**Kick-off: hand-pushed finger joint shaper**

Joineries and small panel makers burn their short boards, because the lines that joint them are too dear and too long for their shops. We will offer them a manual finger joint shaper. One operator loads a pack of boards and pushes it through; the ends come out trimmed square and cut with a comb of tapered fingers. Gluing and pressing happen elsewhere. Plan for 150 machines a year, in the middle of the price range.

What it must do:
- Take packs up to 90 mm high, 400 mm wide and 35 kg. Narrower packs may be made up with a filler board.
- Trim 5 to 10 mm off the ends.
- Cut fingers 12 mm long at 3.7 mm pitch, with the length settable from 8 to 13 mm. Mating ends sit half a pitch apart. The comb's height must be settable over 50 mm, so that thin packs don't wear out one part of the tooling.
- Use tooling the customers own: finger cutters 160 mm across, 50 mm bore, 3.7 mm thick, marked for 6,500 r/min and wanting at least 40 m/s; saw blades 305 mm across, 30 mm bore.
- Hold the pack down with at least 2 kN, and keep holding if a supply fails in the cut.
- Make two packs a minute through an eight-hour shift in dusty, unheated shops.

What it must fit:
- Floor space of 2.1 x 1.2 m, all travel included; table height 700 to 950 mm; no more than 750 kg.
- 400 V three-phase from a 32 A socket, air at 6 bar, 100 mm extraction hoses.
- EN 60204-1. Tools stop within 10 s of a stop command, and an emergency stop is in reach wherever the operator works.

We are an ordinary woodworking machinery builder. We have machining, grinding, plate work, welding and painting in house, and foundries, forges, moulders, gear cutters, hardeners, printers and catalogue suppliers within a day's drive.

# The design

**What the pack asks for**

I size for a pack of 40 kg and 100 mm height, a little over the brief. The worst cutting force comes when a motor stalls. At 27 N m on a 160 mm cutter that is 27 / 0.08 = 340 N, and at 16 N m on the 305 mm blade it is 105 N. A wide pack can be in both tools at once, so the clamps must resist about 445 N.

The first choice is what moves. If the tools travel, two motors of 45 and 15 kg go with them, and so do two 100 mm dust hoses and the power cables. If the pack travels, only two thin air hoses and one control cable follow it. The table moves.

The second choice is the cutter axis. A horizontal stack across the pack needs 400 / 3.7 = 108.1, so 109 cutters and a plunging feed. A vertical stack needs only the pack's height, and the table simply runs past it. I fit 32 cutters, 118.4 mm, starting 16.8 mm below the table. The pack alone needs 28, but those would leave the table once raised by 2 mm, and the comb's height must be settable over 50 mm.

The saw comes first, at x = -52, and the spindle follows at x = 221. That leaves 40 mm between blade and cutters. The blade stands 103.5 mm above the table. A hogger behind it turns the offcut into chips, so no loose pieces reach the extractor.

**A metre of travel on a short base**

The pack must start left of the blade and finish right of the cutters, which takes 998 mm of travel. At the right end the trimmed pack stands 30 mm clear of the cutters' circle.

A cabinet as long as the rails would have to be milled whole to seat the rails. The alternative is to set a machined beam on it, and then the extra 940 mm of deck and front wall adds about 140 kg and breaks the mass limit. I keep the cabinet 740 mm wide and let a 1680 mm box beam overhang it. The box has 8 mm webs, a 22 mm bed and a 10 mm floor, and its second moment is about 50 x 10^6 mm4. With the table at the right end, half of 150 kg acts 413 mm beyond the riser. The sag is 735 x 413² x 1103 / (3 x 210,000 x 50 x 10^6), less than 0.01 mm. The machine doesn't tip either: 150 kg acts 224 mm outside the feet, against some 540 kg acting 334 mm inside them.

The rails are bought V-groove bars with four ball blocks, set against milled shoulders. The table is cast iron, 640 x 500 x 42 mm, ribbed below, with its top at 826 mm. Arriving at 0.5 m/s, 150 kg carries 19 J. A polyurethane buffer rated at 60 J takes this at the left. At the right, a 250 N push over 16 mm adds 4 J, and a 25 J hydraulic damper takes the 23 J. A magnet then holds the table for unloading.

**Holding loose boards**

Hand screws would hold, but three of them for each pack eat up the 30 s cycle. I use air cylinders and one hand valve. Two pushers close the pack against a fence, then a pressure beam lands on it; flow controls set that order. Two 50 mm cylinders give 2 x 1963 mm² x 0.6 MPa = 2.36 kN. With friction of 0.3 on the table alone that resists 707 N, and 613 N at the 5.2 bar where the motors stop, well over 445 N. The pushers add 750 and 1870 N and close on packs from 387 to 462 mm wide.

One cast gantry carries the fence, both side cylinders and both top ones, so their seats are milled on one piece. At 8 bar the crossbeam bends with 196 N m at a cylinder bore. With 40 mm of width left there and 39 mm of height, that is about 20 MPa. The notch at the bore's edge about doubles it, and common grey irons bear 70 MPa or more in fatigue.

A check valve in the hand valve's inlet traps the air if the supply fails, and a pressure switch stops both motors under 5.2 bar.

**Speed and height of the cutters**

A two-pole motor driving the cutters directly gives only 24 m/s. A flat belt from a 180 mm pulley to a 90 mm drum gives 5,800 r/min and 49 m/s. The blade does reach 46 m/s directly, so its arbor sits on the motor's shaft.

The spindle runs in a 120 mm quill that slides in a slit housing. Moving the motor with it would hang another 56 kg of motor and plate on the lift and need a second slide. Instead the motor stands still, shaft up inside the base, and the drum is 114 mm long. The 40 mm belt stays on it over the whole 60 mm of lift, with 7 mm to spare at each end. The price is that the drum drags through the belt, so a forked guide holds the belt level. A 20:1 worm and a 4 mm screw lift 0.2 mm a turn, so half a pitch is just over nine turns.

The spindle is C45 in two 6011 bearings above and one 6208 below. At 340 N the middle of the stack, 110 mm above the upper pair's middle, bends less than 0.01 mm.

The saw sits on a dovetail slide with 8 mm of travel. This sets the finger length from 7 to 15 mm. A sliding stop bar sets the trim.

**Making 150 a year**

Patterns pay at this number, so the table, gantry, pressure beam, spindle housing, saw pedestal and motor pulley are sand cast, with draft and with stock on the machined faces. The base, beam, guards and doors are mostly laser-cut plate and sheet, welded. The beam is stress relieved and its rail seats are milled after welding. Shafts, quill and flanges are turned from C45; the worm wheel is hobbed from bronze. The one plastic piece we make, a liner for the hose slot, is printed, because a mould wouldn't pay. Motors, rails, bearings, cylinders, valves, drag chain, switchgear and tools are bought.

Assembly starts with the welded base and the dowelled beam. The spindle cartridge goes in as a unit from above, then the lift, hood, motor, belt and belt guards. The saw slide, motor, guard and tools follow, then rails and stop. The table is built aside with its gantry and clamps and run onto the rails before the end stops go on. Hoses, wiring and doors come last.

**Check against the brief**

- Pack: met for 90 x 400 mm and 35 kg. The blade reaches 103.5 mm and the cutters 101.6 mm above the table, and the guard's brow clears 105 mm. Width goes to 462 mm; under 387 mm a filler board is needed. Weight is sized at 40 kg.
- Trim: the 5 to 10 mm setting is met at every finger length. I estimate 2.5 kW at the saw for a full pack at 7 mm trim, briefly over its motor's 2.2 kW, so deeper trims need a slower push; whether that still allows two packs a minute, or a bigger motor is needed, is to be worked out. Squareness is to be tested.
- Fingers: met, 7 to 15 mm long against 8 to 13, at 3.7 mm pitch. Half-pitch offset: met, by 1.85 / 0.2 = 9.25 turns of the lift's wheel between batches. Height setting over 50 mm: met. The lift moves 60 mm, 35 mm of it down, and the lowest cutter leaves the table at 16.8 mm up, so 35 + 16.8 = 51.8 mm serve packs lying on it. Without the four lowest cutters only 37 mm would.
- Tooling: met, on 50 and 30 mm seats, at 5,800 r/min of the 6,500 marked, and 49 m/s against 40.
- Hold-down: met at 6 bar, 2.36 kN. Both pressure switches are set to 5.2 bar, for 2.04 kN, since at 4 bar a pack would be clamped with only 1.57 kN; whether seal friction and the check valve leave 2 kN of that, and whether filling the cylinders trips the switches, is to be tested; a shortfall needs a higher setting. After a supply failure the check valve and the detented hand valve trap the air; whether leakage leaves 2 kN until the tools have run down isn't shown, and is to be tested.
- Two packs a minute: to be tested. The cutting stroke takes 10 s at 100 mm/s, leaving 20 s for the rest. The shift in dust and cold is to be tested too, and how cold the shops get is to be asked.
- Floor: met, 1.88 x 1.00 m of 2.1 x 1.2 m, over both ends of travel, doors shut. Table height: met, 826 mm, within 700 to 950. Mass: met by estimate, 650 kg of 750, to be weighed.
- Supplies: met, 19 A of 32, 6 bar and two 100 mm spigots.
- Price: not shown; the cost is still to be added up.
- Stopping in 10 s: direct-current brakes are fitted; to be tested. They don't work if the mains fails.
- Emergency stops: met at the table, with one on the beam's left end and one riding with the table; missed at the setting wheels at the back, which have none. A third must go within reach of both; its place and its wiring into two channels are to be worked out. EN 60204-1: to be tested.

Some weak spots remain. The tools are not interlocked with the clamps. A lamp shows clamping pressure, but it can light 0.85 s before the beam lands on a 100 mm pack, and 2.2 s before on a 20 mm one. A bolt must hold the table at the loading end until the beam presses; how it senses that is to be worked out. The table's emergency stop has two channels, the panel's only one; it must get the second, with more cores in its cable. Where their terminals go is to be worked out, as their row is full. The hood and the saw guard stay open toward the work. Sprung shutters must cover the tools whenever no pack does, also while they coast without mains; how a pack opens them is to be worked out, and their drag on the push is to be tested. The damper has only 2 J in hand, which a landing at 0.53 m/s uses up; how fast operators really land the table is to be measured, and a stronger damper fitted if they exceed that.

**Open points**

The model below still lacks the table's bolt, the shutters and both emergency stop changes. They hold up its release.

design.py (build123d, millimetres) builds the pieces and their assembly, and ends with product, the parts list, where each made piece names the folder of its shop programs. Its other words: bodies: what moves as one, the first standing still; joins: how the copies of a body hold; joints: a tree, each at 0 in the pose drawn; flexible: thin and springy; stops: copies that meet at the end of a range; loops: pins that close a linkage; couples: gears, screws, belts and cables; followers: pushed along until they touch; order: each copy with the way it comes from, and how far; show: about six seconds of the product at work; tube: a soft hose that may be pinched shut; carries: the load of its use; yearly: how many are made in a year; spec: the ratings, loads, sizes and flows of such a product; drives: what moves each axis; tools: tool points with their payload; harnesses: wires and cables with their ends, holds and runs, cut to length. Part 1 of 8:

FILE: design.py
"""Manual finger joint shaper: a clamped pack of boards is pushed past a trim saw and a stack of finger cutters."""

import functools
import math

from build123d import *


# Iron castings: draft outside and in pockets, fillets in general and at the floor of deep pockets, and the stock on faces that are machined
DRAFT, POCKET_DRAFT, CAST_FILLET, POCKET_FILLET, CAST_STOCK = 1.2, 2, 4, 6, 3
# Turned work: a grinding relief's width and depth; an O-ring's cord, and its groove's width and depth
RELIEF, O_RING = (2, 0.3), (2, 2.7, 1.65)

# Base: a cabinet welded from plate, its feet cut from the walls
BASE_W, BASE_D, DECK_Z = 740, 760, 535
WALL, DECK_T = 8, 20
SOLE, STILE, ARCH = 68, 92, 100  # a foot's width on the floor and at the top, and its height
WINDOW_Y, WINDOW_Z = (340, 570), (150, 345)
HAND_HOLE_Y = (50, 190)  # in the left wall, to the glands and clips in front of the bulkhead
PAD, PAD_T = 56, 16  # levelling pads
BULKHEAD_Y, BULKHEAD_T, BULKHEAD_Z = 213, 12, 120
CABLE_WAY, RISER_WAY = 24, 28  # holes from the button panel down to the deck
EYE, DECK_EYES, BED_EYES = 16, (400, 690), 1160  # threads for the eye bolts that lift the machine, its table lashed in the middle
HOSE_SLOT_X, HOSE_SLOT = -150, (130, 24)  # in the deck
LINER_WALL, LINER_RIM, LINER_FLANGE_T, LINER_HOLES = 2.5, 4, 3, 42  # keeps the hoses and the table's cable off the slot's edges

# Beam, rails and end stops
BEAM_X, BEAM_L, BEAM_D, BEAM_H = 40, 1680, 210, 188
RISER_W, RISER_H = 50, 25
BEAM_DOWEL, BEAM_DOWEL_Y, KEY_WAY = (10, 32), 70, 22  # the beam is dowelled to the deck, and screwed down through holes under the cover
BEAM_Z = DECK_Z + RISER_H
BED_Z = BEAM_Z + BEAM_H
BED_T, BEAM_PLATE, END_INSET = 22, 10, 30
RIB_X = (RISER_W / 2 + 30 - BASE_W / 2, 0, BASE_W / 2 - RISER_W / 2 - 30)
RAIL_W, RAIL_H, RAIL_GROOVE = 22, 22, 14  # flush with the beam, a square V in the outer face
LAND_W, LAND_H = BEAM_D - 2 * RAIL_W, 3  # left standing between the milled seats: each rail is set against its shoulder
RAIL_HOLE_Y, RAIL_PITCH, RAIL_SINK, RAIL_CATCH = 14, 105, 9, (18, 4)  # a screw in each end of the groove keeps the blocks on
# Ball blocks run outside the rails: lugs set the front ones against their groove, and dowels back the rear ones
BLOCK_W, BLOCK_Z, BLOCK_L, BLOCK_STEEL, BLOCK_GAP, BLOCK_PLAY = 30, (3, 36), 100, 72, 1, 0.04
BLOCK_HOLES, BLOCK_SINK, BLOCK_SPAN, BLOCK_NIPPLE_Z = 45, 9, 400, 24
BLOCK_OUT = BLOCK_GAP + BLOCK_W / 2
SETTING_LUG, SETTING_HOLES, SETTING_Y, SETTING_L = (50, 16, 25), 32, -41, 30
GREASE_THREAD, GREASE_DEPTH = 5.5, 8  # nipples M6, DIN 71412
END_STOP_T, END_STOP_W, END_STOP_Y, END_STOP_H, END_STOP_HOLES, END_STOP_SPARE = 15, 45, 166, 82, 22, (46, 60)
COVER_T, COVER_W, COVER_HOLES = 1.5, BEAM_D - 2 * RAIL_W - 1, (1530, 150)

# Table; places on it count from the middle of its top in x and z
TABLE_W, TABLE_D, TABLE_T, TABLE_CLIP, TABLE_EDGE = 640, 500, 42, 60, 1
TABLE_X, TABLE_FRONT = 400, -218
TABLE_BACK = TABLE_FRONT + TABLE_D
TABLE_Z = BED_Z + BLOCK_Z[1] + TABLE_T
TABLE_SKIN, TABLE_RIM, TABLE_RIB, TABLE_BAYS, TABLE_EYES = 16, 20, 12, (4, 3), 400
TABLE_PADS = ((-55, 5), (93, TABLE_BACK))  # solid over the blocks and under the gantry
TABLE_DOWEL, DOWEL_HOLE = (8, 24), (8, 14)
TABLE_RELIEF = (26, 16)  # under the rear edge, clears the saw nut
HANDLE_Y, HANDLE_PITCH, HANDLE_OUT, HANDLE_W = -100, 94, 30, 24
BUFFER_D, BUFFER_H, BUFFER_STUD, BUFFER_Z = 32, 40, 10, -24  # at the left: 150 kg at 0.5 m/s squash it by 24, with 1.6 kN
# At the right the pack runs out past the cutters: a damper lands the table on its lug, and a magnet holds it there for unloading
DAMPER_THREAD, DAMPER_PITCH, DAMPER_L, DAMPER_STROKE, DAMPER_SPARE = 14, 1.5, 80, 16, 0.5
DAMPER_ROD, DAMPER_CAP, DAMPER_PISTON, DAMPER_GUIDE, DAMPER_NUT = 4, (10, 5), (9, 6), 12, (7, 21)
DAMPER_Y, DAMPER_LUG, DAMPER_HOLES, DAMPER_LUG_OUT = 154, (30, 60, 25), 38, 2
MAGNET_D, MAGNET_H, MAGNET_GAP = 20, 6, 0.3
MAGNET_SEAT = (MAGNET_D + 1, MAGNET_H + MAGNET_GAP - DAMPER_LUG_OUT)
RIM_Z = -18  # handle
GANTRY_SINK = 11  # the gantry's screws lie clear of the blocks' grease nipples
# An emergency stop rides under the table, beside its handle: the box's width and depth, its place, its two ears and its cable
STOP_BOX, STOP_BOX_Y, STOP_BOX_EARS, STOP_BOX_EAR_T, STOP_CABLE = (68, 53), -75, 84, 3, 8
TRAVEL = tuple(BEAM_X - TABLE_X + s * ((BEAM_L - TABLE_W) / 2 - out) for s, out in ((-1, BUFFER_H), (1, DAMPER_LUG_OUT)))

# Gantry and clamps, for a pack to 100 high and 390 to 460 wide; a narrower one is made up with a packing board
FOOT_X, FOOT_Y, FOOT_H, FOOT_BLEND = (-280, 280), (110, 260), 84, (8, 20)
POST_W, POST_D, GANTRY_PAD, GANTRY_STOCK = 60, 80, 1, CAST_STOCK + 1.5  # the fence and the side cylinders' seat stand proud
POST_WALL, POST_POCKET = 12, 60  # the posts are hollow from behind
GANTRY_Y = FOOT_Y[1] - POST_D / 2
DAYLIGHT, CROSSBEAM_T, CROSSBEAM_CHAMFER = 224, 40, (52, 36)
GANTRY_W, GANTRY_H = FOOT_X[1] - FOOT_X[0] + POST_W, DAYLIGHT + CROSSBEAM_T
STUD_X = -234
TOP_CYLINDER_X = (-148, 117)
PUSHER_Y, PUSHER_Z = (138, GANTRY_Y), 43
PUSHER_SPARE = 25  # stroke left in the side cylinders as drawn; drawn back, the pushers leave a finger's room at the post
# Tie-rod cylinders with the ISO 15552 front face and rod end; out: from the mounting face to the rod's shoulder, drawn in
TOP_CYLINDER = dict(bore=50, stroke=150, width=65, length=256, cap=24, square=46.5, screw=8, collar=40, rod=20, out=37, thread=16, pitch=1.5, end=32, spare=0)
FRONT_CYLINDER = dict(bore=40, stroke=75, width=53, length=153, cap=26, square=38, screw=6, collar=35, rod=16, out=30, thread=12, pitch=1.25, end=24, spare=PUSHER_SPARE)
REAR_CYLINDER = dict(bore=63, stroke=75, width=75, length=184, cap=30, square=56.5, screw=8, collar=45, rod=20, out=37, thread=16, pitch=1.5, end=32, spare=PUSHER_SPARE)
COLLAR_H, TIE_THREAD, SEAT_SINK, POST_RELIEF = 20, 16, 9, 5  # screws, sunk inside the gantry, go into the tapped ends of the tie bolts
ROD_NUT_H = 8
PRESS_THREAD_L = TOP_CYLINDER["end"] - ROD_NUT_H + 3
PRESS_X, PRESS_D, PRESS_H, PRESS_SOLE, PRESS_GAP = (-244, 244), 70, 44, 4, 1
PRESS_TOP = GANTRY_H - TOP_CYLINDER["out"] - TOP_CYLINDER["stroke"] - ROD_NUT_H
PRESS_BOSS, PRESS_BOSS_Z, PRESS_TONGUE, PRESS_EDGE = (70, 50), PRESS_TOP - PRESS_GAP - PRESS_SOLE, 16, 3
PUSHER_X, PUSHER_T, PUSHER_GAP, SLEEVE_D = 162, 12, 2, (20, 24)
FRONT_PUSHER, REAR_PUSHER = ((-26, 43), 90), ((-16, 60), 84)  # edges from the rod's axis, height above the table
SHOE_AT, SHOE_W, SHOE_Z, SHOE_L = (49.5, 9), 16, (-31, 19), 34
# A guide rod keeps each pusher upright: the front one runs in the post, the rear one in a block behind it
GUIDE_ROD_D, GUIDE_ROD_L, GUIDE_ROD_THREAD, GUIDE_ROD_AT, GUIDE_BORE, TOMMY = 10, 130, (8, 11), ((34, -14), (SHOE_AT[0], -20)), 10.5, (4, 12)
GUIDE_BLOCK_X, GUIDE_BLOCK_T, GUIDE_BLOCK_Z, GUIDE_BLOCK_HOLES = (291, 311), 20, (12, 66), (34, 56)

# Air
PORT, PORT_PITCH, PORT_DEPTH, NIPPLE, HOSE, HOSE_BORE, HOSE_GRIP = 13.16, 1.337, 12, 7, 8, 5, 14  # G1/4, push-in 8
FITTING_H, ARM_Z, ARM_L, ELBOW_Z, ELBOW_L, TEE_ARM, FORK_GAP, SOCKET_D, RELEASE_L = 18, 15, 26, 15.5, 23.5, 20, 13, 13.5, 3
VALVE_AT, VALVE_W, VALVE_H, VALVE_CAP, VALVE_HOLES = (-256, 254), 56, 45, 17, 42
VALVE_PORT_Z, VALVE_PORT_GAP, VALVE_THROW = 20, 21, 90
VALVE_SEAM_Z, VALVE_WAIST = 31, (50, 4)  # its cover, hollowed between the screws' bosses: diameter and depth
VALVE_HUB, VALVE_LEVER, VALVE_LEVER_D, VALVE_LEVER_Z, VALVE_KNOB = 26, 72, 6, 12, 20
SERVICE_AT, SERVICE_L, SERVICE_OFF, SERVICE_HOLES = (106, 450), 94, 30, 48  # with room under the beam for its knob and oil plug
COLLET_BITE, COLLET_L = 0.2, 8  # a push-in socket's collet and seal squeeze the hose
DUMP_L, DUMP_D, DUMP_SLEEVE, DUMP_STROKE = 48, 17, 26, 8  # sleeve valve that shuts off and vents the supply
SOFT_START_L, SOFT_START_FLATS = 34, 22  # fills the cylinders slowly when the air comes on

# Drag chain; a link's heading is its angle above the horizontal
TRAY_X, TRAY_Z, TRAY_LEG, TRAY_T = (0, 350), 540, 45, 4
TRAY_SCREWS, TRAY_HOLE_Z = (30, 175, 320), TRAY_Z - 32
CHAIN_X, CHAIN_Y, CHAIN_W, CHAIN_H, CHAIN_PITCH = 219, -27, 36, 28, 45
CHAIN_SIDE, CHAIN_BAR, CHAIN_BAR_W, CHAIN_PIN, CHAIN_PLAY = 5, 3, 23, 10, 0.1
CHAIN_END, CHAIN_FLOOR, CHAIN_HOLES, CHAIN_TONGUE = 48, 26, 14, (16, 8, 10)
CHAIN_BEND, CHAIN_LYING = (-3, 48), 3  # what a joint allows, and the links that never leave the tray
CHAIN_HEADINGS = (0,) * 4 + (-1,) * 9 + (6, 36, 70, 100, 126, 154, 168)  # the loop's sag evened out
ROUND_LOOP, TIGHT_LOOP = (15, 45, 75, 105, 135, 165), (30, 50, 72, 95, 135.5)  # as it rolls, and at the end of the stroke
HOSE_LANE, CABLE_LANE = CHAIN_Y + 4.5, CHAIN_Y - 8.5  # two hoses and the table's cable lie side by side in it
BRACKET_Y, BRACKET_T, BRACKET_FOOT, BRACKET_Z, BRACKET_TIE_Z, BRACKET_GLAND_Z = (-50, -14), 5, 44, (-5, -14, -31), -56, -93.5  # its top and its screws

# Cutter spindle; heights count from the deck
CUTTER_D, CUTTER_BORE, CUTTER_T, CUTTERS, FINGER, CUTTER_STAGGER = 160, 50, 3.7, 32, 12, 92
TRIM_Y, TRIM = 305, 7  # the sawn ends of the boards, and what the saw takes off
SPINDLE_X, SPINDLE_Y = 221, TRIM_Y - FINGER + CUTTER_D / 2
LIFT = (-35, 25)
QUILL_D, QUILL_Z, QUILL_FLAT = 120, (5, 244.5), 54
TOP_BEARING, LOW_BEARING = (55, 66.2, 90, 18), (40, 52.8, 80, 18)  # 6011 and 6208: bore, inner ring, outside, width
TOP_BEARING_Z, LOW_BEARING_Z, FLOAT = 205, 12, 0.5
SHIM = (82, TOP_BEARING[2], 0.15)  # between the top pair's outer rings, picked on fitting to take up their play
WAVE_SPRING, WAVE_ROOM, WAVE_BITE, WAVES = (72, 79, 0.6), 2, 0.2, 4  # presses the bottom bearing's outer ring down with 300 N
LID_T, LID_SPIGOT, LID_CIRCLE, LID_SCREWS, LID_GROOVES = 10, 4, 105, 4, (2, 6)
TOP_LID_Z = TOP_BEARING_Z + 2 * TOP_BEARING[3] + SHIM[2] + LID_SPIGOT  # clear of the quill, so that its spigot clamps the outer rings
SPINDLE_BODY, BEARING_THREAD_Z, QUILL_BORE = 48, 188, 83
# Slotted nuts KM: thread, pitch, outside, height; their tab washers MB: outside, the tab's width and its distance from the axis
BEARING_NUT, PULLEY_NUT, BEARING_TAB, PULLEY_TAB, TAB_T, TAB_SLOT_DEPTH = (55, 2, 75, 11), (30, 1.5, 45, 7), (81, 8, 25), (49, 5, 12.5), 1.25, 5
SHOULDER_D, SHOULDER_Z = 66, 263
FLINGER_SKIRT, SPACER_D = 7, 50
STACK_Z = TABLE_Z - 2 - 4 * CUTTER_T - DECK_Z  # the four lowest cutters serve when the comb is raised
COLLAR_TOP, CUTTER_NUT_H, CUTTER_NUT_FLATS, SPINDLE_THREAD, SPINDLE_PITCH, SPINDLE_ENDS = 406, 26, 46, 30, 1.5, (-140, 450)
NOSE_Z, NOSE_D, NOSE_FLATS = 438, 24, 19  # a spanner holds the spindle here while the cutter nut is turned
# Tanged washers DIN 462 keep the braked tools from undoing their nuts: outside, the tang's width and its distance from the axis, thickness
CUTTER_TAB, SAW_TAB = (50, 7, 12.5, 1.2), (42, 6, 9.6, 1)
PULLEY_D, PULLEY_Z, PULLEY_BORE, PULLEY_KEY = 90, (-125, -11), 35, (10, 8, 50, 5)  # key: width, height, length, depth in the shaft
KEYWAY, KEY_PLAY = 3.3, 0.03  # DIN 6885: the depth in hubs of 24 to 38; keys are h9 wide
HOUSING_D, HOUSING_H, HOUSING_FLANGE, HOUSING_FLANGE_T, HOUSING_HOLES, HOUSING_PILOT = 156, 205, 200, 22, 160, 140
LOCK_AT, LOCK_LUG, LOCK_BOSS = (92, 160), 44, 32
SLIT_W, SLIT_SAW, SLIT_AT, PILOT_H, HOUSING_NIPPLE_Z, SPOT_FACE = 3, 125, (121, 110), 8, 50, 2
WIPER_D, WIPER_SEAT, WIPER_LIP = 130, 7, 3  # keeps dust out of the quill's fit
HOOD_W, HOOD_Y, HOOD_H, HOOD_T, HOOD_FLOOR_T = 178, (-57, 107), 270, 3, 6
ROOF_LUG, ROOF_LUG_T, ROOF_LUG_Y = 20, 8, (-35, 80)  # the roof comes off for a change of cutters
LEDGE_W, LEDGE_Y, LEDGE_T = 150, 100, 14  # on the housing, under the hood
DUST_D, DUST_WALL, DUST_L = 100, 2, 45  # for a 100 hose
HOOD_OUTLET = (-22, 106)

# Spindle drive
# Motors on IEC 132S and 90L feet; the main one stands shaft up (IM V6)
MAIN_MOTOR = dict(h=132, a=216, b=140, c=89, hole=12, foot=16, shaft=38, end=80, key=10, over_key=41, tap=12, d=258, length=357, top=188, box=120, box_turn=0)
SAW_MOTOR = dict(h=90, a=140, b=125, c=56, hole=10, foot=11, shaft=24, end=50, key=8, over_key=27, tap=8, d=174, length=283, top=134, box=96, box_turn=-90)
BELT_CENTRES, BELT_W, BELT_T, BELT_Z = 284, 40, 3, 462
# Two forked plates, hung from the deck, keep the belt level with the motor's pulley while the lift slides the drum through it
BELT_GUIDE_X, BELT_GUIDE_W, BELT_GUIDE_T, BELT_GUIDE_JAW, BELT_PLAY = (-5, 60), 184, 6, PULLEY_D + 2, 5
BELT_GUIDE_HOLES, BELT_GUIDE_TUBE = (38, 148), (20, 4)
BELT_GUIDE_L = DECK_Z - DECK_T - BELT_Z + BELT_W / 2 + BELT_PLAY + BELT_GUIDE_T
MOTOR_X, MOTOR_Z = SPINDLE_X - BELT_CENTRES, 426
DRIVER_D, DRIVER_W, DRIVER_HUB, DRIVER_HUB_D, DRIVER_SCREW_Z = 180, 63, 82, 72, 72.5
PLATE_W, PLATE_H, PLATE_T, PLATE_SLOTS, TAKE_UP = 360, 252, 16, (300, 212), 24
PLATE_Z = MOTOR_Z - MAIN_MOTOR["c"] - MAIN_MOTOR["b"] / 2
LUG_GAP, LUG, JACK_Y, JACK_L = 33, (20, 30, 40), 12, 70
MOTOR_LEDGE = (PLATE_W, PLATE_T, 20)  # the plate rests and slides on it while its screws are slack
TROUGH_X, TROUGH_W, TROUGH_H, TROUGH_T, TROUGH_LIP = (-134, 63), 210, 163, 2, 28
SHROUD_L, SHROUD_H, SHROUD_SLOT, SHROUD_GAP = 260, 98, (168, 108), 1  # two halves round the motor's pulley
SHROUD_X = TROUGH_X[0] - TROUGH_T - SHROUD_GAP - SHROUD_L / 2

# Spindle lift
LIFT_Y, LIFT_THREAD, LEAD, LIFT_SCREW_Z, JOURNAL = 152, 20, 4, (3, 196), 17
MODULE, WHEEL_TEETH, WHEEL_FACE, WHEEL_HUB, WORM_D, WORM_L, BACKLASH = 2.5, 20, 16, 20, 28, 36, 0.25
WORM_Y, WORM_Z = (MODULE * WHEEL_TEETH + WORM_D) / 2, 31
WORM_SHAFT, WORM_NECK, WORM_SHOULDER, WORM_REACH, WORM_LEAD = 14, 21, 22, 150, math.pi * MODULE
WHEEL_KEY, WHEEL_KEYWAY, WHEEL_HUB_D = (5, 5, 16, 3), 2.3, 30
THRUST_D, THRUST_H, THRUST_WASHER = 30, 9, 2.7  # 51103
CASE_W, CASE_Y, CASE_H, CASE_LID, GASKET_T = 100, (-45, 78), 62, 10, 0.5
CASE_TOP, CASE_FLOOR = CASE_H + GASKET_T + CASE_LID, WORM_Z - WHEEL_HUB / 2 - THRUST_H + 1
BUSH_D, BUSH_FLANGE, BUSH_HOLES = 36, 8, 46
CARRIER_W, CARRIER_Z, CARRIER_BACK, CARRIER_ARM, CARRIER_GAP, LIFT_NUT_D = 50, (97, 153), 16, 22, 2, 32
LIFT_NECK, LIFT_SEAL_Z, WORM_SEAL_Z = 22, CASE_TOP - CASE_LID / 2, 36
LIFT_CORE, LIFT_NUT_Z, LIFT_NUT_FLANGE = LIFT_THREAD - LEAD - 1, CARRIER_Z[1] - CARRIER_ARM, (44, 8)
# The nut's travel ends on the screw's neck and under its pinned collar, so that a hand at the wheel can't strain the carrier
LIFT_STOPS, LIFT_COLLAR = (LIFT_NUT_Z - LIFT_NUT_FLANGE[1] + LIFT[0], CARRIER_Z[1] + LIFT[1]), (30, 18)
LIFT_RELIEF, LIFT_PIN, LIFT_PIN_Z = (LIFT_STOPS[0], LIFT_STOPS[0] + 2 * LEAD), 6, LIFT_STOPS[1] + LIFT_COLLAR[1] / 2
HANDWHEEL_D, HANDWHEEL_BORE, HANDWHEEL_HUB, SET_SCREW_Z = 100, 12, 28, 9

# Trim saw; along its axis, places count from the motor shaft's shoulder
SAW_X, SAW_Y, SAW_Z = -52, 375, TABLE_Z - 49
BLADE_D, BLADE_BORE, BLADE_T, KERF, BLADE_TEETH = 305, 30, 2.2, 3.2, 48  # saw bore 30
BLADE_SEAT = SAW_Y - TRIM_Y - (KERF + BLADE_T) / 2
# A hogger behind the blade turns the offcuts into chips for the extractor, up to the greatest trim of 20
HOGGER_D, HOGGER_W, HOGGER_WEB, HOGGER_RIM, HOGGER_SEGMENTS, HOGGER_TEETH, HOGGER_STEP = 302, 18, 8, (230, 270), 6, 4, 10
HOGGER_SEAT = BLADE_SEAT - HOGGER_WEB
FLANGE_D, FLANGE_TOP, SAW_THREAD, ARBOR_L, ARBOR_SINK = 92, 85, 24, 107, 10
FLANGE_DISH = 74
SAW_PITCH, SAW_NUT_H, SAW_NUT_FLATS, ARBOR_D, ARBOR_BORE_L, ARBOR_RUN_OUT = 2, 18, 36, 45, SAW_MOTOR["end"] + 1, (32, 4)
ARBOR_FLATS, ARBOR_FLATS_Z, ARBOR_DISH = 41, (10, 28), ((FLANGE_DISH, HOGGER_SEAT), (BLADE_BORE - 0.02, HOGGER_SEAT - 0.6))
GUARD_R, GUARD_T, GUARD_Z = 180, 3, 35
BROW, BROW_W, BAND_W, CHUTE_W, PILLAR_D = (61, 119), 52, 19, 44, 14
CHUTE = ((GUARD_R, 0), (GUARD_R, -120), (-70, -228), (-GUARD_R, -228), (-GUARD_R, -47))
GUARD_OUTLET, GUARD_PILLARS, GUARD_HOLES = (-124, -170), ((-166, -60), (166, -60), (-58, -208)), ((-68, -105), (68, -105))
SAW_SET = (-5, 3)  # fingers from 7 long to the cutters' whole depth of 15; the pack clears the hood by 8 or more
PEDESTAL_W, PEDESTAL_Y, PEDESTAL_H, PEDESTAL_FLANGE, PEDESTAL_FLANGE_T, PEDESTAL_WALL = 140, (-15, 255), 112, 194, 16, 12
DOVETAIL_W, DOVETAIL_H, DOVETAIL_ANGLE, GIB_T, GIB_ROOM = 90, 16, 60, 10, 10.3
CARRIAGE_W, CARRIAGE_TOP = 172, SAW_Z - SAW_MOTOR["h"] - DECK_Z
CARRIAGE_Y = (-GUARD_Z, PEDESTAL_Y[1] - SAW_SET[1])
GIB_SCREW_Y, GIB_LOCK_Y, GIB_Z, GIB_DIMPLE, GIB_SEAT = (10, 90, 215), 140, PEDESTAL_H + 9, 8.2, 48
GIB_L, GIB_H, WAY_PLAY = CARRIAGE_Y[1] - CARRIAGE_Y[0] - 2, DOVETAIL_H + 0.9, 0.04
FEED_Z, FEED_THREAD, FEED_NUT, FEED_NUT_Y, FEED_PEG, FEED_PLATE_T, FEED_COLLAR = 108, 16, 30, 185, 16, 20, 8
FEED_BUSH, FEED_TIP, FEED_RELIEF = 20, FEED_NUT_Y - FEED_NUT / 2 - 2 - PEDESTAL_Y[1], (-FEED_COLLAR - 2 * LEAD, -FEED_COLLAR)
FEED_NUT_Z = (-14, PEDESTAL_H + DOVETAIL_H + 1 - FEED_Z)

# Stop bar
STOP_BAR_X, STOP_BAR_H, STOP_BAR_T, STOP_Z = (-693, -212), 45, 10, 831  # from beyond the fence at loading to 10 short of the blade
STOP_POST, STOP_POST_WALL, STOP_FLANGE_W, STOP_FLANGE_T, STOP_POST_Y, STOP_POST_Z = 50, 4, 120, 12, 378, (450, 805)
STOP_POST_X = -BASE_W / 2 - STOP_FLANGE_T - STOP_POST / 2
GUIDE, GUIDE_HOLES, GUIDE_CAP_T, STOP_LEVER_TURN = (78, 80), (59, 54), 8, -15
SLIDE_W, SLIDE_T, SLIDE_L, SLIDE_HOLES = 40, 16, 110, 24
GUIDE_TOP = SLIDE_T / 2 + 0.2
STOP_SET, STOP_PIN, STOP_PIN_L, STOP_PIN_Y, STOP_PIN_TOP = (-7, 8), 6, 20, 22, -0.5
BACKSTOP_AT, BACKSTOP_L, BACKSTOP_THREAD = (12, -17), 110, 20  # a setting screw through the guide backs the bar against knocks

# Doors and electrics
DOOR_T, DOOR_OUT, DOOR_GAP, DOOR_LAP, CORNER_GAP = 2, 16, 2, 12, 0.3
DOOR_SEAL, SEAL_MARGIN = (10, 3), 4  # sponge tape round the hatch; the side door's edge squeezes it by a third
HATCH_AT, HATCH = (480, 270), (400, 290)
SIDE_DOOR = (HATCH[0] + 2 * DOOR_LAP, HATCH[1] + 2 * DOOR_LAP)
REAR_DOOR, REAR_DOOR_Z = (BASE_W - 2 * STILE + 2 * DOOR_LAP, 420), 315
HINGE_D, HINGE_L, HINGE_OFF, HINGE_INSET, HINGE_LEAF, HINGE_LEAF_T = 12, 60, 8, 60, 26, 3
LOCK_D, LOCK_INSET = 19, 36
BOX, BOX_DEPTH, BOX_T, BOX_Z = (450, 396), 130, 3, 312
BOARD, BOARD_T, BOARD_HOLES, BOARD_OFF = (384, 280), 3, (360, 256), 6
CLINCH_D, CLINCH_HOLE = 11, 8.7  # self-clinching nut M6
DIN_AT, DIN_L, DIN_W, DIN_H, DIN_HOLES = ((-22, -10), (4, 116)), 326, 35, 7.5, 300  # DIN rail 35 x 7.5
DUCT_W, DUCT_H, DUCT_WALL, DUCT_SLOT, DUCT_PITCH, DUCT_GAP, DUCT_INSET = 30, 60, 1.5, 6, 10, 26, 30
DUCT_X, SIDE_DUCT_X, DUCT_ROWS = (-173, 142), 159, (-125, 63)
DUCT_L, SIDE_DUCT_L = DUCT_X[1] - DUCT_X[0], DUCT_ROWS[1] - DUCT_ROWS[0] + DUCT_W
# Devices on the rails: width (of one pole, for a breaker), height, depth, nose, shoulder, and the pitch of their terminals
BREAKER, SUPPLY, CONTACTOR, TERMINAL = (17.8, 85, 68, 45, 44, 18), (40, 85, 100, 60, 44, 10), (45, 85, 97, 51, 68, 10), (6.2, 47.7, 42, 33.4, 31.5, 6.3)
BRAKE, BRAKE_RISE = (45, 75, 100, 45, 48, 10), 16.5  # a DC injection brake, and how far its middle stands above the rail's
SAFETY_RELAY, SUPPLY_OUTPUTS = (22.5, *BRAKE[1:5], 5), (6, 6)  # the supply has three clamps for each pole of its output: their number and pitch
COMB_POLES, COMB, COMB_FORK, COMB_LEVEL = 8, (12, 16), (12, 10, 1.5), 30  # a comb busbar feeds the breakers: its forks lie under the heads of their terminal screws
POLE_SCREW, POLE_SCREW_HEAD, POLE_THREAD = 5, (8.5, 3), 4.5
OVERLOAD_H, POWER_LEVEL, CONTROL_LEVEL, RAIL_STOP_W = 42, 20, 40, 8
CAGE_W, CAGE_H, CAGE_L, CAGE_BORE, CAGE_INSET = 3.7, 8, 11, 3.2, 1  # a terminal's clamps
# Terminals from the rear to the front: where each row starts, and its groups
TERMINAL_ROWS = ((-144, (("bond", 1), ("earth", 1), ("door", 2), ("saw", 4), ("main", 4))), (90, (("clamp", 2), ("supply", 2), ("panel", 7))))
# Cable glands: thread, its length, across flats, height
SMALL_GLAND, LARGE_GLAND, GLAND_PITCH, GLAND_NUT = (16, 8, 19, 25), (20, 8, 25, 27), 1.5, (5, 22)
GLAND_Y, GLAND_Z = (535, 570, 605), 480  # main motor, saw and door switch, in the back of the switch box
DECK_GLAND = (SAW_X + SAW_MOTOR["top"] - 24, 640, DECK_Z)
ENTRY_X, ENTRY_Z, LOW_ENTRY_Z, GROMMET = -335, 458, 424, (15, 25, 27, 30)  # ways into the switch box's front end and roof
SENSOR_X, SENSOR_Z, SENSOR_L = -285, (ENTRY_Z, 490), 42  # pressure switches: one on the regulator's outlet, one on the clamping line
CLIP_W, CLIP_WALL, CLIP_REACH = 10, 1.2, 8  # nylon P-clips
STUD_L, STUD_FLANGE = 16, 1  # earth studs M6
INTERLOCK_X, INTERLOCK_W, INTERLOCK_L, INTERLOCK_HOLES = -225, 31, 96, (20, 33)
TONGUE_Y, TONGUE_W, TONGUE_T, TONGUE_OUT, TONGUE_HOLES = 14, 16, 3, 30, (20, 25)
# The isolator lies in its own box on the deck, where it is wired from above
ISOLATOR_AT, ISOLATOR_BOX, ISOLATOR_WALL, ISOLATOR_LID, ISOLATOR_BODY = (-310, 660), (100, 190, 72), 3, 8, (58, 44, 58)
ISOLATOR_HOLES, ISOLATOR_LID_HOLES, ISOLATOR_PITCH, ISOLATOR_LEVEL, MAINS_WAY, MAINS_WAY_Y = (72, 90), (86, 176), 12, 40, 22, -68
PANEL, PANEL_T, PANEL_Z, PANEL_HOLES = (186, 116), 2, 71, (174, 96)
BUTTON_HOLE, BUTTON_DEPTH, BUTTON_PITCH = 22.3, 50, 12  # 22 hole
LAMP_D, LAMP_HEAD, LAMP_LENS, LAMP_DEPTH, LAMP_BAY, LAMP_NUT = 22, 29, (3, 12), 42, 9, (-PANEL_T, -PANEL_T - 5)
LENS_THREAD, LAMP_SCREW, LAMP_TAP = 18, 3, 6
START_AT, STOP_AT, EMERGENCY_AT, LAMP_AT = ((-50, 25), (-10, 25)), ((-50, -25), (-10, -25)), (48, -20), (48, 28)

# Screws: pitch, clearance hole, socket head, hexagon across flats, hexagon head, key, thin nut
PITCH = {4: 0.7, 5: 0.8, 6: 1, 8: 1.25, 10: 1.5, 12: 1.75, 16: 2}
CLEAR = {4: 4.5, 5: 5.5, 6: 6.6, 8: 9, 10: 11, 12: 13.5}
HEAD = {4: 7, 5: 8.5, 6: 10, 8: 13, 10: 16, 12: 18}
FLATS = {4: 7, 5: 8, 6: 10, 8: 13, 10: 16, 12: 18, 16: 24}
HEX_H = {8: 5.3, 10: 6.4, 12: 7.5, 16: 10}
KEY = {4: 3, 5: 4, 6: 5, 8: 6, 10: 8, 12: 10}
THIN_NUT = {8: 4, 12: 6, 16: ROD_NUT_H}
# Washers ISO 7089 and DIN 127 B: bore, outside, thickness
WASHER = {6: (6.4, 12, 1.6), 8: (8.4, 16, 1.6), 10: (10.5, 20, 2), 12: (13, 24, 2.5)}
LOCK_WASHER = {6: (6.8, 11.8, 1.6), 12: (12.7, 21.1, 2.5)}
# Blind threads by what they hold: size and depth
BLIND = {"end stop": (10, 23), "stop box": (5, 11), "clip": (4, 10), "guide block": (6, 12), "guide rod": (8, 14), "damper": (8, 18), "magnet": (4, 16),
         "rail": (6, 15), "block": (8, 19), "lug": (6, 14), "rim": (6, 13), "eye": (10, 20), "gantry": (10, 16), "valve": (5, 12), "stud": (8, 18),
         "carrier": (8, 12), "lid": (6, 15), "bush": (5, 11), "feed plate": (8, 18), "saw motor": (8, 17), "guard": (8, 16), "cover": (6, 14), "stop cap": (6, 15), "stop bar": (6, 14)}

RIGHT, LEFT, BACK, FRONT, UP, DOWN = (1, 0, 0), (-1, 0, 0), (0, 1, 0), (0, -1, 0), (0, 0, 1), (0, 0, -1)
CUT = Mode.SUBTRACT
STANDING = (Align.CENTER, Align.CENTER, Align.MIN)


def span(size, middle=0):
    return middle - size / 2, middle + size / 2


def grid(xs, ys, zs):
    """Every point of these coordinates, each a number or several."""
    xs, ys, zs = (v if isinstance(v, (tuple, list)) else (v,) for v in (xs, ys, zs))
    return [(x, y, z) for x in xs for y in ys for z in zs]


def polar(r, angle):
    return r * math.cos(math.radians(angle)), r * math.sin(math.radians(angle))


def circle_of(d, count, z):
    return [(*polar(d / 2, 45 + 360 * k / count), z) for k in range(count)]


def facing(point, way, across=None):
    """A place whose z points along way, and whose x along across."""
    return Plane(origin=point, z_dir=way, x_dir=across or (BACK if way[0] else RIGHT)).location


def seats(module, points, way):
    return [module * facing(p, way) for p in points]


def tie_square(c, z):
    return grid(span(c["square"]), span(c["square"]), z)


def chain_places(headings):
    """The drag chain's links, and last its moving end."""
    places, joint = [], facing((CHAIN_X, CHAIN_Y, TRAY_Z + CHAIN_H / 2), FRONT)
    for heading in (*headings, 180):
        places.append(joint * Rot(0, 0, heading))
        joint *= Pos(*polar(CHAIN_PITCH, heading))
    return places


# Where the modules stand
ON_FLOOR = Location()
ON_DECK = Pos(0, 0, DECK_Z)
ON_TRAY = facing((sum(TRAY_X), 0, TRAY_Z), FRONT, LEFT)
ON_BEAM = Pos(BEAM_X, 0, BEAM_Z)
ON_BED = Pos(BEAM_X, 0, BED_Z)
ON_TABLE = Pos(TABLE_X, 0, TABLE_Z)
ON_DAMPER_LUG = ON_TABLE * Pos(TABLE_W / 2 + DAMPER_LUG_OUT, DAMPER_Y, -TABLE_T - DAMPER_LUG[2] / 2)
ON_DAMPER = ON_DAMPER_LUG * facing((-DAMPER_CAP[1] - DAMPER_SPARE, 0, 0), RIGHT)
MAGNET_AT = (TABLE_W / 2, DAMPER_Y, -TABLE_T / 2)
ON_MAGNET = ON_TABLE * facing(MAGNET_AT, RIGHT) * Pos(0, 0, DAMPER_LUG_OUT - MAGNET_GAP)
ON_SPINDLE = Pos(SPINDLE_X, SPINDLE_Y, DECK_Z)
ON_HOOD = ON_SPINDLE * Pos(0, 0, HOUSING_H + HOOD_FLOOR_T)
ON_TROUGH = ON_SPINDLE * Pos(0, 0, -DECK_T)
ON_LIFT = ON_SPINDLE * Pos(0, LIFT_Y, 0)
ON_WORM = ON_LIFT * facing((0, WORM_Y, WORM_Z), RIGHT, FRONT)
ON_MOTOR = Pos(MOTOR_X, SPINDLE_Y, MOTOR_Z)
ON_PLATE = Pos(MOTOR_X, BULKHEAD_Y + BULKHEAD_T, PLATE_Z)
ON_PEDESTAL = Pos(SAW_X, SAW_Y, DECK_Z)
ON_FEED = ON_PEDESTAL * facing((0, PEDESTAL_Y[1], FEED_Z), BACK)
ON_SAW = facing((SAW_X, SAW_Y, SAW_Z), FRONT)
ON_STOP = Pos(STOP_POST_X, STOP_POST_Y, STOP_Z)
ON_VALVE = ON_TABLE * facing((VALVE_AT[0], GANTRY_Y - POST_D / 2, VALVE_AT[1]), FRONT)
ON_VALVE_HUB = ON_VALVE * Location((0, 0, VALVE_H + VALVE_CAP), (0, 0, 270 - VALVE_THROW / 2))
ON_SERVICE = facing((-BASE_W / 2, *SERVICE_AT), LEFT, FRONT)
ON_SOFT_START = ON_SERVICE * facing((-SERVICE_L / 2, 0, SERVICE_OFF), LEFT)
ON_DUMP = ON_SOFT_START * Pos(0, 0, SOFT_START_L)
AIR_Y = SERVICE_AT[0] - SERVICE_L / 2 - ELBOW_Z  # where the supply hose passes the left wall and the deck
ON_LINER = Pos(HOSE_SLOT_X, AIR_Y, DECK_Z - DECK_T)
BOX_Y, BOX_BACK = span(BOX[0], HATCH_AT[0]), WALL - BASE_W / 2 + BOX_DEPTH
SENSORS = seats(ON_FLOOR, grid(SENSOR_X, BOX_Y[0] + BOX_T, SENSOR_Z), BACK)
ON_INTERLOCK = facing((INTERLOCK_X, BASE_D + DOOR_OUT - DOOR_T - TONGUE_OUT - INTERLOCK_W / 2, DECK_Z - DECK_T), DOWN, BACK)
ON_ISOLATOR = ON_DECK * Pos(*ISOLATOR_AT)
ON_ISOLATOR_LID = ON_ISOLATOR * Pos(0, 0, ISOLATOR_BOX[2])
ON_STOP_BOX = ON_TABLE * Pos(-TABLE_W / 2, STOP_BOX_Y, -TABLE_T)
ON_BOX = facing((WALL - BASE_W / 2, HATCH_AT[0], BOX_Z), RIGHT)
ON_BOARD = facing((BOX_BACK - BOX_T - BOARD_OFF - BOARD_T, *HATCH_AT), LEFT, FRONT)
ON_PANEL = ON_BEAM * facing((END_INSET - BEAM_L / 2, BEAM_D / 2, PANEL_Z), LEFT, FRONT)
ON_LAMP = ON_PANEL * Pos(*LAMP_AT, PANEL_T)
DOORS = [(facing((-BASE_W / 2, *HATCH_AT), LEFT, FRONT), SIDE_DOOR), (facing((0, BASE_D, REAR_DOOR_Z), BACK, LEFT), REAR_DOOR)]
HINGES = [door * Pos(-w / 2 - HINGE_OFF, y, HINGE_OFF) for door, (w, h) in DOORS for y in span(h - 2 * HINGE_INSET)]
LOCKS = [door * Pos(w / 2 - LOCK_INSET, 0, DOOR_OUT) for door, (w, h) in DOORS]
TOP_CYLINDERS = [ON_TABLE * facing((x, GANTRY_Y, GANTRY_H), DOWN, ports) for x, ports in zip(TOP_CYLINDER_X, (RIGHT, LEFT))]
SIDE_CYLINDERS = [ON_TABLE * facing((FOOT_X[1] + POST_W / 2, y, PUSHER_Z), LEFT, UP) for y in PUSHER_Y]
PUSHERS = [ON_TABLE * facing((PUSHER_X + PUSHER_T, y, PUSHER_Z), RIGHT) for y in PUSHER_Y]
HANDWHEELS = [ON_WORM * Pos(0, 0, WORM_REACH), ON_FEED * Pos(0, 0, FEED_PLATE_T + 0.1)]
STOP_LEVER = ON_STOP * Location((0, 0, SLIDE_T / 2 + 20), (0, 0, STOP_LEVER_TURN))
BACKSTOP = ON_STOP * facing((BACKSTOP_AT[0], TRIM_Y + TRIM + STOP_BAR_T + BACKSTOP_L - STOP_POST_Y, BACKSTOP_AT[1]), BACK)
CHAIN_LINKS = chain_places(CHAIN_HEADINGS)
SAW_LEVER = ON_PEDESTAL * facing((GIB_SEAT + 40, GIB_LOCK_Y, GIB_Z), RIGHT, DOWN)
LIFT_LEVER = ON_SPINDLE * facing((LOCK_AT[0], LOCK_LUG / 2, LOCK_AT[1]), BACK)
SHROUDS = [ON_TROUGH * Location((SHROUD_X, 0, 0), (0, 0, turn)) for turn in (180, 0)]
DUCTS = [*[(Pos(sum(DUCT_X) / 2, y), DUCT_L) for y in DUCT_ROWS], (Location((SIDE_DUCT_X, sum(DUCT_ROWS) / 2, 0), (0, 0, 90)), SIDE_DUCT_L)]
BOX_GLANDS = [*seats(ON_FLOOR, grid(BOX_BACK, GLAND_Y, GLAND_Z), RIGHT), *seats(ON_FLOOR, grid(ENTRY_X, BOX_Y[0], (ENTRY_Z, LOW_ENTRY_Z)), FRONT)]
DECK_GLANDS = [facing(DECK_GLAND, UP), facing(((RISER_W - BASE_W) / 2, BEAM_D / 2, DECK_Z - DECK_T), DOWN, BACK)]
TOW_GLAND = ON_TABLE * facing((TABLE_W / 2, CABLE_LANE, BRACKET_GLAND_Z), LEFT)
GLANDS = [*BOX_GLANDS, *DECK_GLANDS, TOW_GLAND]
SUPPLY_GLAND = ON_ISOLATOR * facing((0, ISOLATOR_BOX[1] / 2, ISOLATOR_LEVEL), BACK)
SUPPLY_GROMMET = Pos(ISOLATOR_AT[0], ISOLATOR_AT[1] + MAINS_WAY_Y, BOX_Z + BOX[1] / 2)
TABLE_CLIP_X = [k * (TABLE_W - 2 * TABLE_RIM + TABLE_RIB) / TABLE_BAYS[0] for k in (-1, 0, 1)]  # under its ribs
# P-clips: the size of what they hold, which runs along their y, and their places
CLIPS = {
    "Cable clip": (8, [facing((-295, 130, DECK_Z - DECK_T), DOWN), *[facing((x, y, DECK_Z - DECK_T), DOWN, (*polar(1, 108), 0)) for x, y in ((-45, 607), (-110, 586))],
                       facing((-590, BEAM_D / 2, BEAM_Z + BEAM_PLATE), UP, BACK)]),
    "Motor cable clip": (10, seats(ON_FLOOR, grid(BOX_BACK, GLAND_Y[0], (240, 340)), RIGHT)),
    "Table cable clip": (STOP_CABLE, [ON_TABLE * facing((x, STOP_BOX_Y, -TABLE_T), DOWN, BACK) for x in TABLE_CLIP_X]),
}
# Earth studs: supply, terminal rail and side door's bond in the switch box; rear door's bond on its stile; the two doors
STUDS = [*seats(ON_FLOOR, [(x, BOX_Y[1] - BOX_T, z) for x, z in ((-303, 385), (-272, 385), (-335, 385))], FRONT), facing((310, BASE_D - WALL, 420), FRONT),
         *[door * facing((56 - w / 2, 0, DOOR_OUT - DOOR_T), DOWN) for door, (w, h) in DOORS]]

# Hole patterns that two pieces share
PAD_AT = span(BASE_W - 2 * WALL - PAD), span(BASE_D - 2 * WALL - PAD, BASE_D / 2)
RISER_X, RISER_HOLES = span(BASE_W - RISER_W), span(130, BEAM_D / 2)
RAIL_HOLES = [RAIL_PITCH * (k + 0.5) - BEAM_L / 2 for k in range(BEAM_L // RAIL_PITCH)]
COVER_AT = span(COVER_HOLES[0]), span(COVER_HOLES[1], BEAM_D / 2)
END_STOP_AT = span(END_STOP_HOLES, END_STOP_Y), -BED_T / 2
RAIL_CATCH_AT = span(BEAM_L - 2 * RAIL_CATCH[0]), RAIL_CATCH[1], RAIL_H / 2
RAIL_Y, BLOCK_Y = span(BEAM_D - 2 * RAIL_HOLE_Y, BEAM_D / 2), span(BEAM_D + 2 * BLOCK_OUT, BEAM_D / 2)
BLOCK_AT = [u for x in span(BLOCK_SPAN) for u in span(BLOCK_HOLES, x)], BLOCK_Y
BLOCK_DOWELS = BLOCK_AT[0], BLOCK_Y[1] + (BLOCK_W + TABLE_DOWEL[0]) / 2
SETTING_AT = [u for x in span(BLOCK_SPAN) for u in span(SETTING_HOLES, x)], SETTING_Y
GANTRY_DOWELS = FOOT_X, sum(PUSHER_Y) / 2  # they keep the fence square to the travel
VALVE_SCREW_AT = span(VALVE_HOLES, VALVE_AT[0]), FOOT_Y[1] - POST_D, VALVE_AT[1] - VALVE_HOLES / 2
GUIDE_BLOCK_AT = sum(GUIDE_BLOCK_X) / 2, GUIDE_BLOCK_HOLES
GUIDE_BORE_AT = [(y + u, PUSHER_Z + v) for y, (u, v) in zip(PUSHER_Y, GUIDE_ROD_AT)]
STOP_BOX_AT = (TABLE_RIM - TABLE_W) / 2, span(STOP_BOX_EARS, STOP_BOX_Y)
BRACKET_AT = CHAIN_Y, BRACKET_Z[1:]
DAMPER_AT = (TABLE_W - DAMPER_LUG[0]) / 2 + DAMPER_LUG_OUT, span(DAMPER_HOLES, DAMPER_Y)
BELT_GUIDE_AT = BELT_GUIDE_HOLES[0], span(BELT_GUIDE_HOLES[1])
CHAIN_AT = span(CHAIN_HOLES, CHAIN_X + CHAIN_FLOOR / 2 - CHAIN_END), CHAIN_Y
HOOD_AT = span(LEDGE_W - 24), (LEDGE_Y - 34, LEDGE_Y - 12)
ROOF_AT = span(HOOD_W - 2 * HOOD_T - ROOF_LUG), ROOF_LUG_Y
HINGE_AT = 8 - HINGE_LEAF, span(16, -HINGE_L / 4)
TROUGH_AT = (TROUGH_X[0] + 23, 0), span(TROUGH_W + TROUGH_LIP)
SHROUD_AT = span(SHROUD_L - 40), TROUGH_AT[1][1]
CASE_AT = span(CASE_W - 24), (CASE_Y[0] + 12, CASE_Y[1] - 11)
CARRIER_AT = span(32), CARRIER_Z[0] + 14
PEDESTAL_AT = span(PEDESTAL_FLANGE - 26), (PEDESTAL_Y[0] + 30, PEDESTAL_Y[1] - 30)
PEDESTAL_DOWELS, CASE_DOWELS = (PEDESTAL_AT[0], sum(PEDESTAL_Y) / 2), (span(CASE_W - 18), 0)
FEED_PLATE_AT = span(80), FEED_Z - 12
SAW_FEET = span(SAW_MOTOR["a"]), (SAW_MOTOR["c"], SAW_MOTOR["c"] + SAW_MOTOR["b"])
INTERLOCK_AT = span(INTERLOCK_HOLES[0]), INTERLOCK_HOLES[1]
TONGUE_AT = span(TONGUE_HOLES[0], TONGUE_Y), TONGUE_HOLES[1]
DIN_SCREW_AT = [(u, y, 0) for x, y in DIN_AT for u in span(DIN_HOLES, x)]
DUCT_SCREW_AT = [tuple((place * Pos(x, 0)).position) for place, length in DUCTS for x in span(length - 2 * DUCT_INSET)]
CLIP_SEATS = {name: [place * Pos(d / 2 + CLIP_REACH, 0) for place in places] for name, (d, places) in CLIPS.items()}
TABLE_CLIP_AT = [tuple((ON_TABLE.inverse() * place).position) for place in CLIP_SEATS["Table cable clip"]]
STOP_FLANGE_AT = span(92, STOP_POST_Y), (465, 495)
LAMP_TERMINALS = grid(span(BUTTON_PITCH), 0, LAMP_BAY - LAMP_DEPTH)
TOW_Z = math.floor(10 * (CHAIN_LINKS[-1].position.Z - CHAIN_H / 2)) / 10  # the bracket's foot, under the chain's end
TOW_AT = span(CHAIN_HOLES, round(CHAIN_LINKS[-1].position.X + CHAIN_FLOOR / 2 - CHAIN_END, 1)), CHAIN_Y


# Features


def block(xs, ys, zs, mode=Mode.ADD):
    with Locations((min(xs), min(ys), min(zs))):
        Box(*(abs(b - a) for a, b in (xs, ys, zs)), align=Align.MIN, mode=mode)


def bosses(points, way, d, length, mode=Mode.ADD):
    with Locations(*[facing(p, way) for p in points]):
        Cylinder(d / 2, length, align=STANDING, mode=mode)


def holes(points, way, d, depth):
    bosses(points, way, d, depth, CUT)


def tapped(points, way, d, depth, pitch=None):
    """Blind threads, their cores drilled two pitches deeper."""
    pitch = pitch or PITCH[d]
    holes(points, way, d, depth)
    holes(points, way, round(d - pitch, 1), depth + 2 * pitch)

def grease_way(point, way, length):
    """A nipple's thread, and the passage behind it."""
    holes([point], way, 6, GREASE_DEPTH)
    holes([point], way, 5, length)


def holes_under(places, piece, d, depth):
    """Holes behind things that stand at these places, in a piece that stands at its own."""
    with Locations(*[piece.inverse() * place for place in places]):
        holes([(0, 0, 0)], DOWN, d, depth)


def prism(plane, outline, amount, mode=Mode.ADD):
    with BuildSketch(plane) as sketch:
        Polygon(*outline, align=None)
    extrude(sketch.sketch, amount=amount, dir=plane.z_dir, mode=mode)


def slab(plane, us, vs, radius, amount, mode=Mode.ADD, taper=0):
    """A rectangle with round corners, extruded."""
    with BuildSketch(plane) as sketch:
        with Locations((sum(us) / 2, sum(vs) / 2)):
            RectangleRounded(us[1] - us[0], vs[1] - vs[0], radius)
    extrude(sketch.sketch, amount=amount, taper=taper, mode=mode)


def turned(profile, mode=Mode.ADD):
    """A profile of (diameter, z), revolved about z."""
    with BuildSketch(Plane.XZ) as sketch:
        Polygon(*[(d / 2, z) for d, z in profile], align=None)
    revolve(sketch.sketch, Axis.Z, mode=mode)


def shaft(start, steps, lead_in=1.0):
    """Steps of (diameter, z at which it ends), chamfered at both ends."""
    profile, z = [(0, start), (steps[0][0] - 2 * lead_in, start)], start + lead_in
    for d, end in steps:
        profile += [(d, z), (d, end)]
        z = end
    turned(profile[:-1] + [(d, z - lead_in), (d - 2 * lead_in, z), (0, z)])


def relieved(d, shoulder, end):
    """The steps of a seat that is ground up to a shoulder, at one of its ends."""
    width, depth = RELIEF
    return [(d, end - width), (d - 2 * depth, end)] if shoulder == end else [(d - 2 * depth, shoulder + width), (d, end)]


def undercut(d, pitch):
    """The diameter of a thread's relief, DIN 76."""
    return round(d - 1.5 * pitch, 1)


def one_turn(lead, flank):
    """One right-handed turn of a groove; flank gives its half width at two radii."""
    with BuildPart() as groove:
        with BuildLine():
            Helix(lead, lead, (flank[0][0] + flank[1][0]) / 2)
        with BuildSketch(Plane.XZ):
            Polygon(*[(r, -z) for r, z in flank], *flank[::-1], align=None)
        sweep(is_frenet=True)
    return groove.part


def trapezoid_flank(d, nut=False):
    """The groove of an ISO 2904 thread, with 0.25 of crest clearance and 0.2 of backlash."""
    middle, slope = d / 2 - LEAD / 4, math.tan(math.radians(15)) * (-1 if nut else 1)
    return [(r, LEAD / 4 + 0.05 + (r - middle) * slope) for r in span(LEAD / 2 + 0.5, middle)]


def helix(groove, lead, zs, origin=0):
    """Cuts a groove's turns between two heights; it crosses +x at origin."""
    for turn in range(math.floor((zs[0] - origin) / lead - 0.125), math.ceil((zs[1] - origin) / lead - 0.125)):
        with Locations(Location((0, 0, origin + (turn + 0.125) * lead), (0, 0, 45))):
            add(groove, mode=CUT)


def seal_groove(d, z):
    ring(d - 2 * O_RING[2], d, span(O_RING[1], z), CUT)


def ring(bore, d, zs, mode=Mode.ADD):
    turned([(bore, zs[0]), (d, zs[0]), (d, zs[1]), (bore, zs[1])], mode)


def hexagon(flats, zs, mode=Mode.ADD):
    with BuildSketch(Plane.XY.offset(zs[0])) as sketch:
        RegularPolygon(flats / 2, 6, major_radius=False)
    extrude(sketch.sketch, amount=zs[1] - zs[0], mode=mode)


def slots(plane, points, length, width, amount, turn=0, mode=CUT):
    with BuildSketch(plane) as sketch:
        with Locations(*points):
            SlotOverall(length, width, rotation=turn)
    extrude(sketch.sketch, amount=amount, mode=mode)


def countersinks(points, way, d, depth):
    """For ISO 10642 heads."""
    holes(points, way, CLEAR[d], depth)
    with Locations(*[facing(p, way) for p in points]):
        Cone(1.12 * d, d / 2, 0.62 * d, align=STANDING, mode=CUT)


def folded(plane, line, t, amount):
    """Sheet along a middle line, bent with an inside radius of 1.5 thicknesses."""
    points = [Vector(*p) for p in line]
    normals = [(b - a).normalized().cross(Vector(0, 0, 1)) for a, b in zip(points, points[1:])]
    pairs = list(zip(normals[:1] + normals, normals + normals[-1:]))
    sides = {s: [p + (m + n) * (s * t / 2 / (1 + m.dot(n))) for p, (m, n) in zip(points, pairs)] for s in (1, -1)}
    with BuildSketch(plane) as sketch:
        Polygon(*[(p.X, p.Y) for p in sides[1] + sides[-1][::-1]], align=None)
        for s, side in sides.items():
            for corner, (m, n) in list(zip(side, pairs))[1:-1]:
                fillet(sketch.vertices().sort_by_distance(corner)[0], (2.5 if s * m.cross(n).Z > 0 else 1.5) * t)
    extrude(sketch.sketch, amount=amount, dir=plane.z_dir)


def pan_wall(zs, t):
    return zs[1] - zs[0] - 2.5 * t


def pan(size, zs, t):  # its corners are welded shut; the seams are left off
    """A sheet whose face is at zs[1], with four edges folded down to zs[0]."""
    for plane, across, along in ((Plane.XZ, *size), (Plane.YZ, *size[::-1])):
        (a, b), flat = span(across - t), along - 5 * t
        folded(plane.offset(-flat / 2), [(a, zs[0]), (a, zs[1] - t / 2), (b, zs[1] - t / 2), (b, zs[0])], t, flat)
        with BuildSketch(plane) as walls:  # below the bends, they reach into the corners
            with Locations((a, zs[0]), (b, zs[0])):
                Rectangle(t, pan_wall(zs, t), align=(Align.CENTER, Align.MIN))
        extrude(walls.sketch, amount=along / 2 - t - CORNER_GAP, both=True)


def box_tube(w, d, wall, length):
    slab(Plane.XY, span(w), span(d), 1.5 * wall, length)
    slab(Plane.XY, span(w - 2 * wall), span(d - 2 * wall), wall / 2, length, CUT)


def key_seat(d, key, z):
    """A DIN 6885 seat on the +x side of a shaft."""
    width, height, length, depth = key
    slots(Plane.YZ.offset(d / 2 - depth), [(0, z)], length, width, height, 90)


def spanner_flats(across, zs):
    for x in span(2 * across):
        block(span(across, x), span(2 * across), zs, CUT)


def arched(a, b, inset=0):
    """A wall of the base between the corners a and b, with a foot at each end."""
    return [(a + inset, 0), (a + SOLE, 0), (a + STILE, ARCH), (b - STILE, ARCH), (b - SOLE, 0), (b - inset, 0), (b - inset, DECK_Z), (a + inset, DECK_Z)]


# Base


def make_front_wall():
    with BuildPart() as wall:
        prism(Plane.XZ, arched(*span(BASE_W)), -WALL)
        holes(grid(TRAY_SCREWS, 0, TRAY_HOLE_Z), BACK, 6, WALL)
    return wall.part


def hinge_holes(hinges):
    return [(hinge * Pos(*p)).position for hinge in hinges for p in grid(*HINGE_AT, 0)]
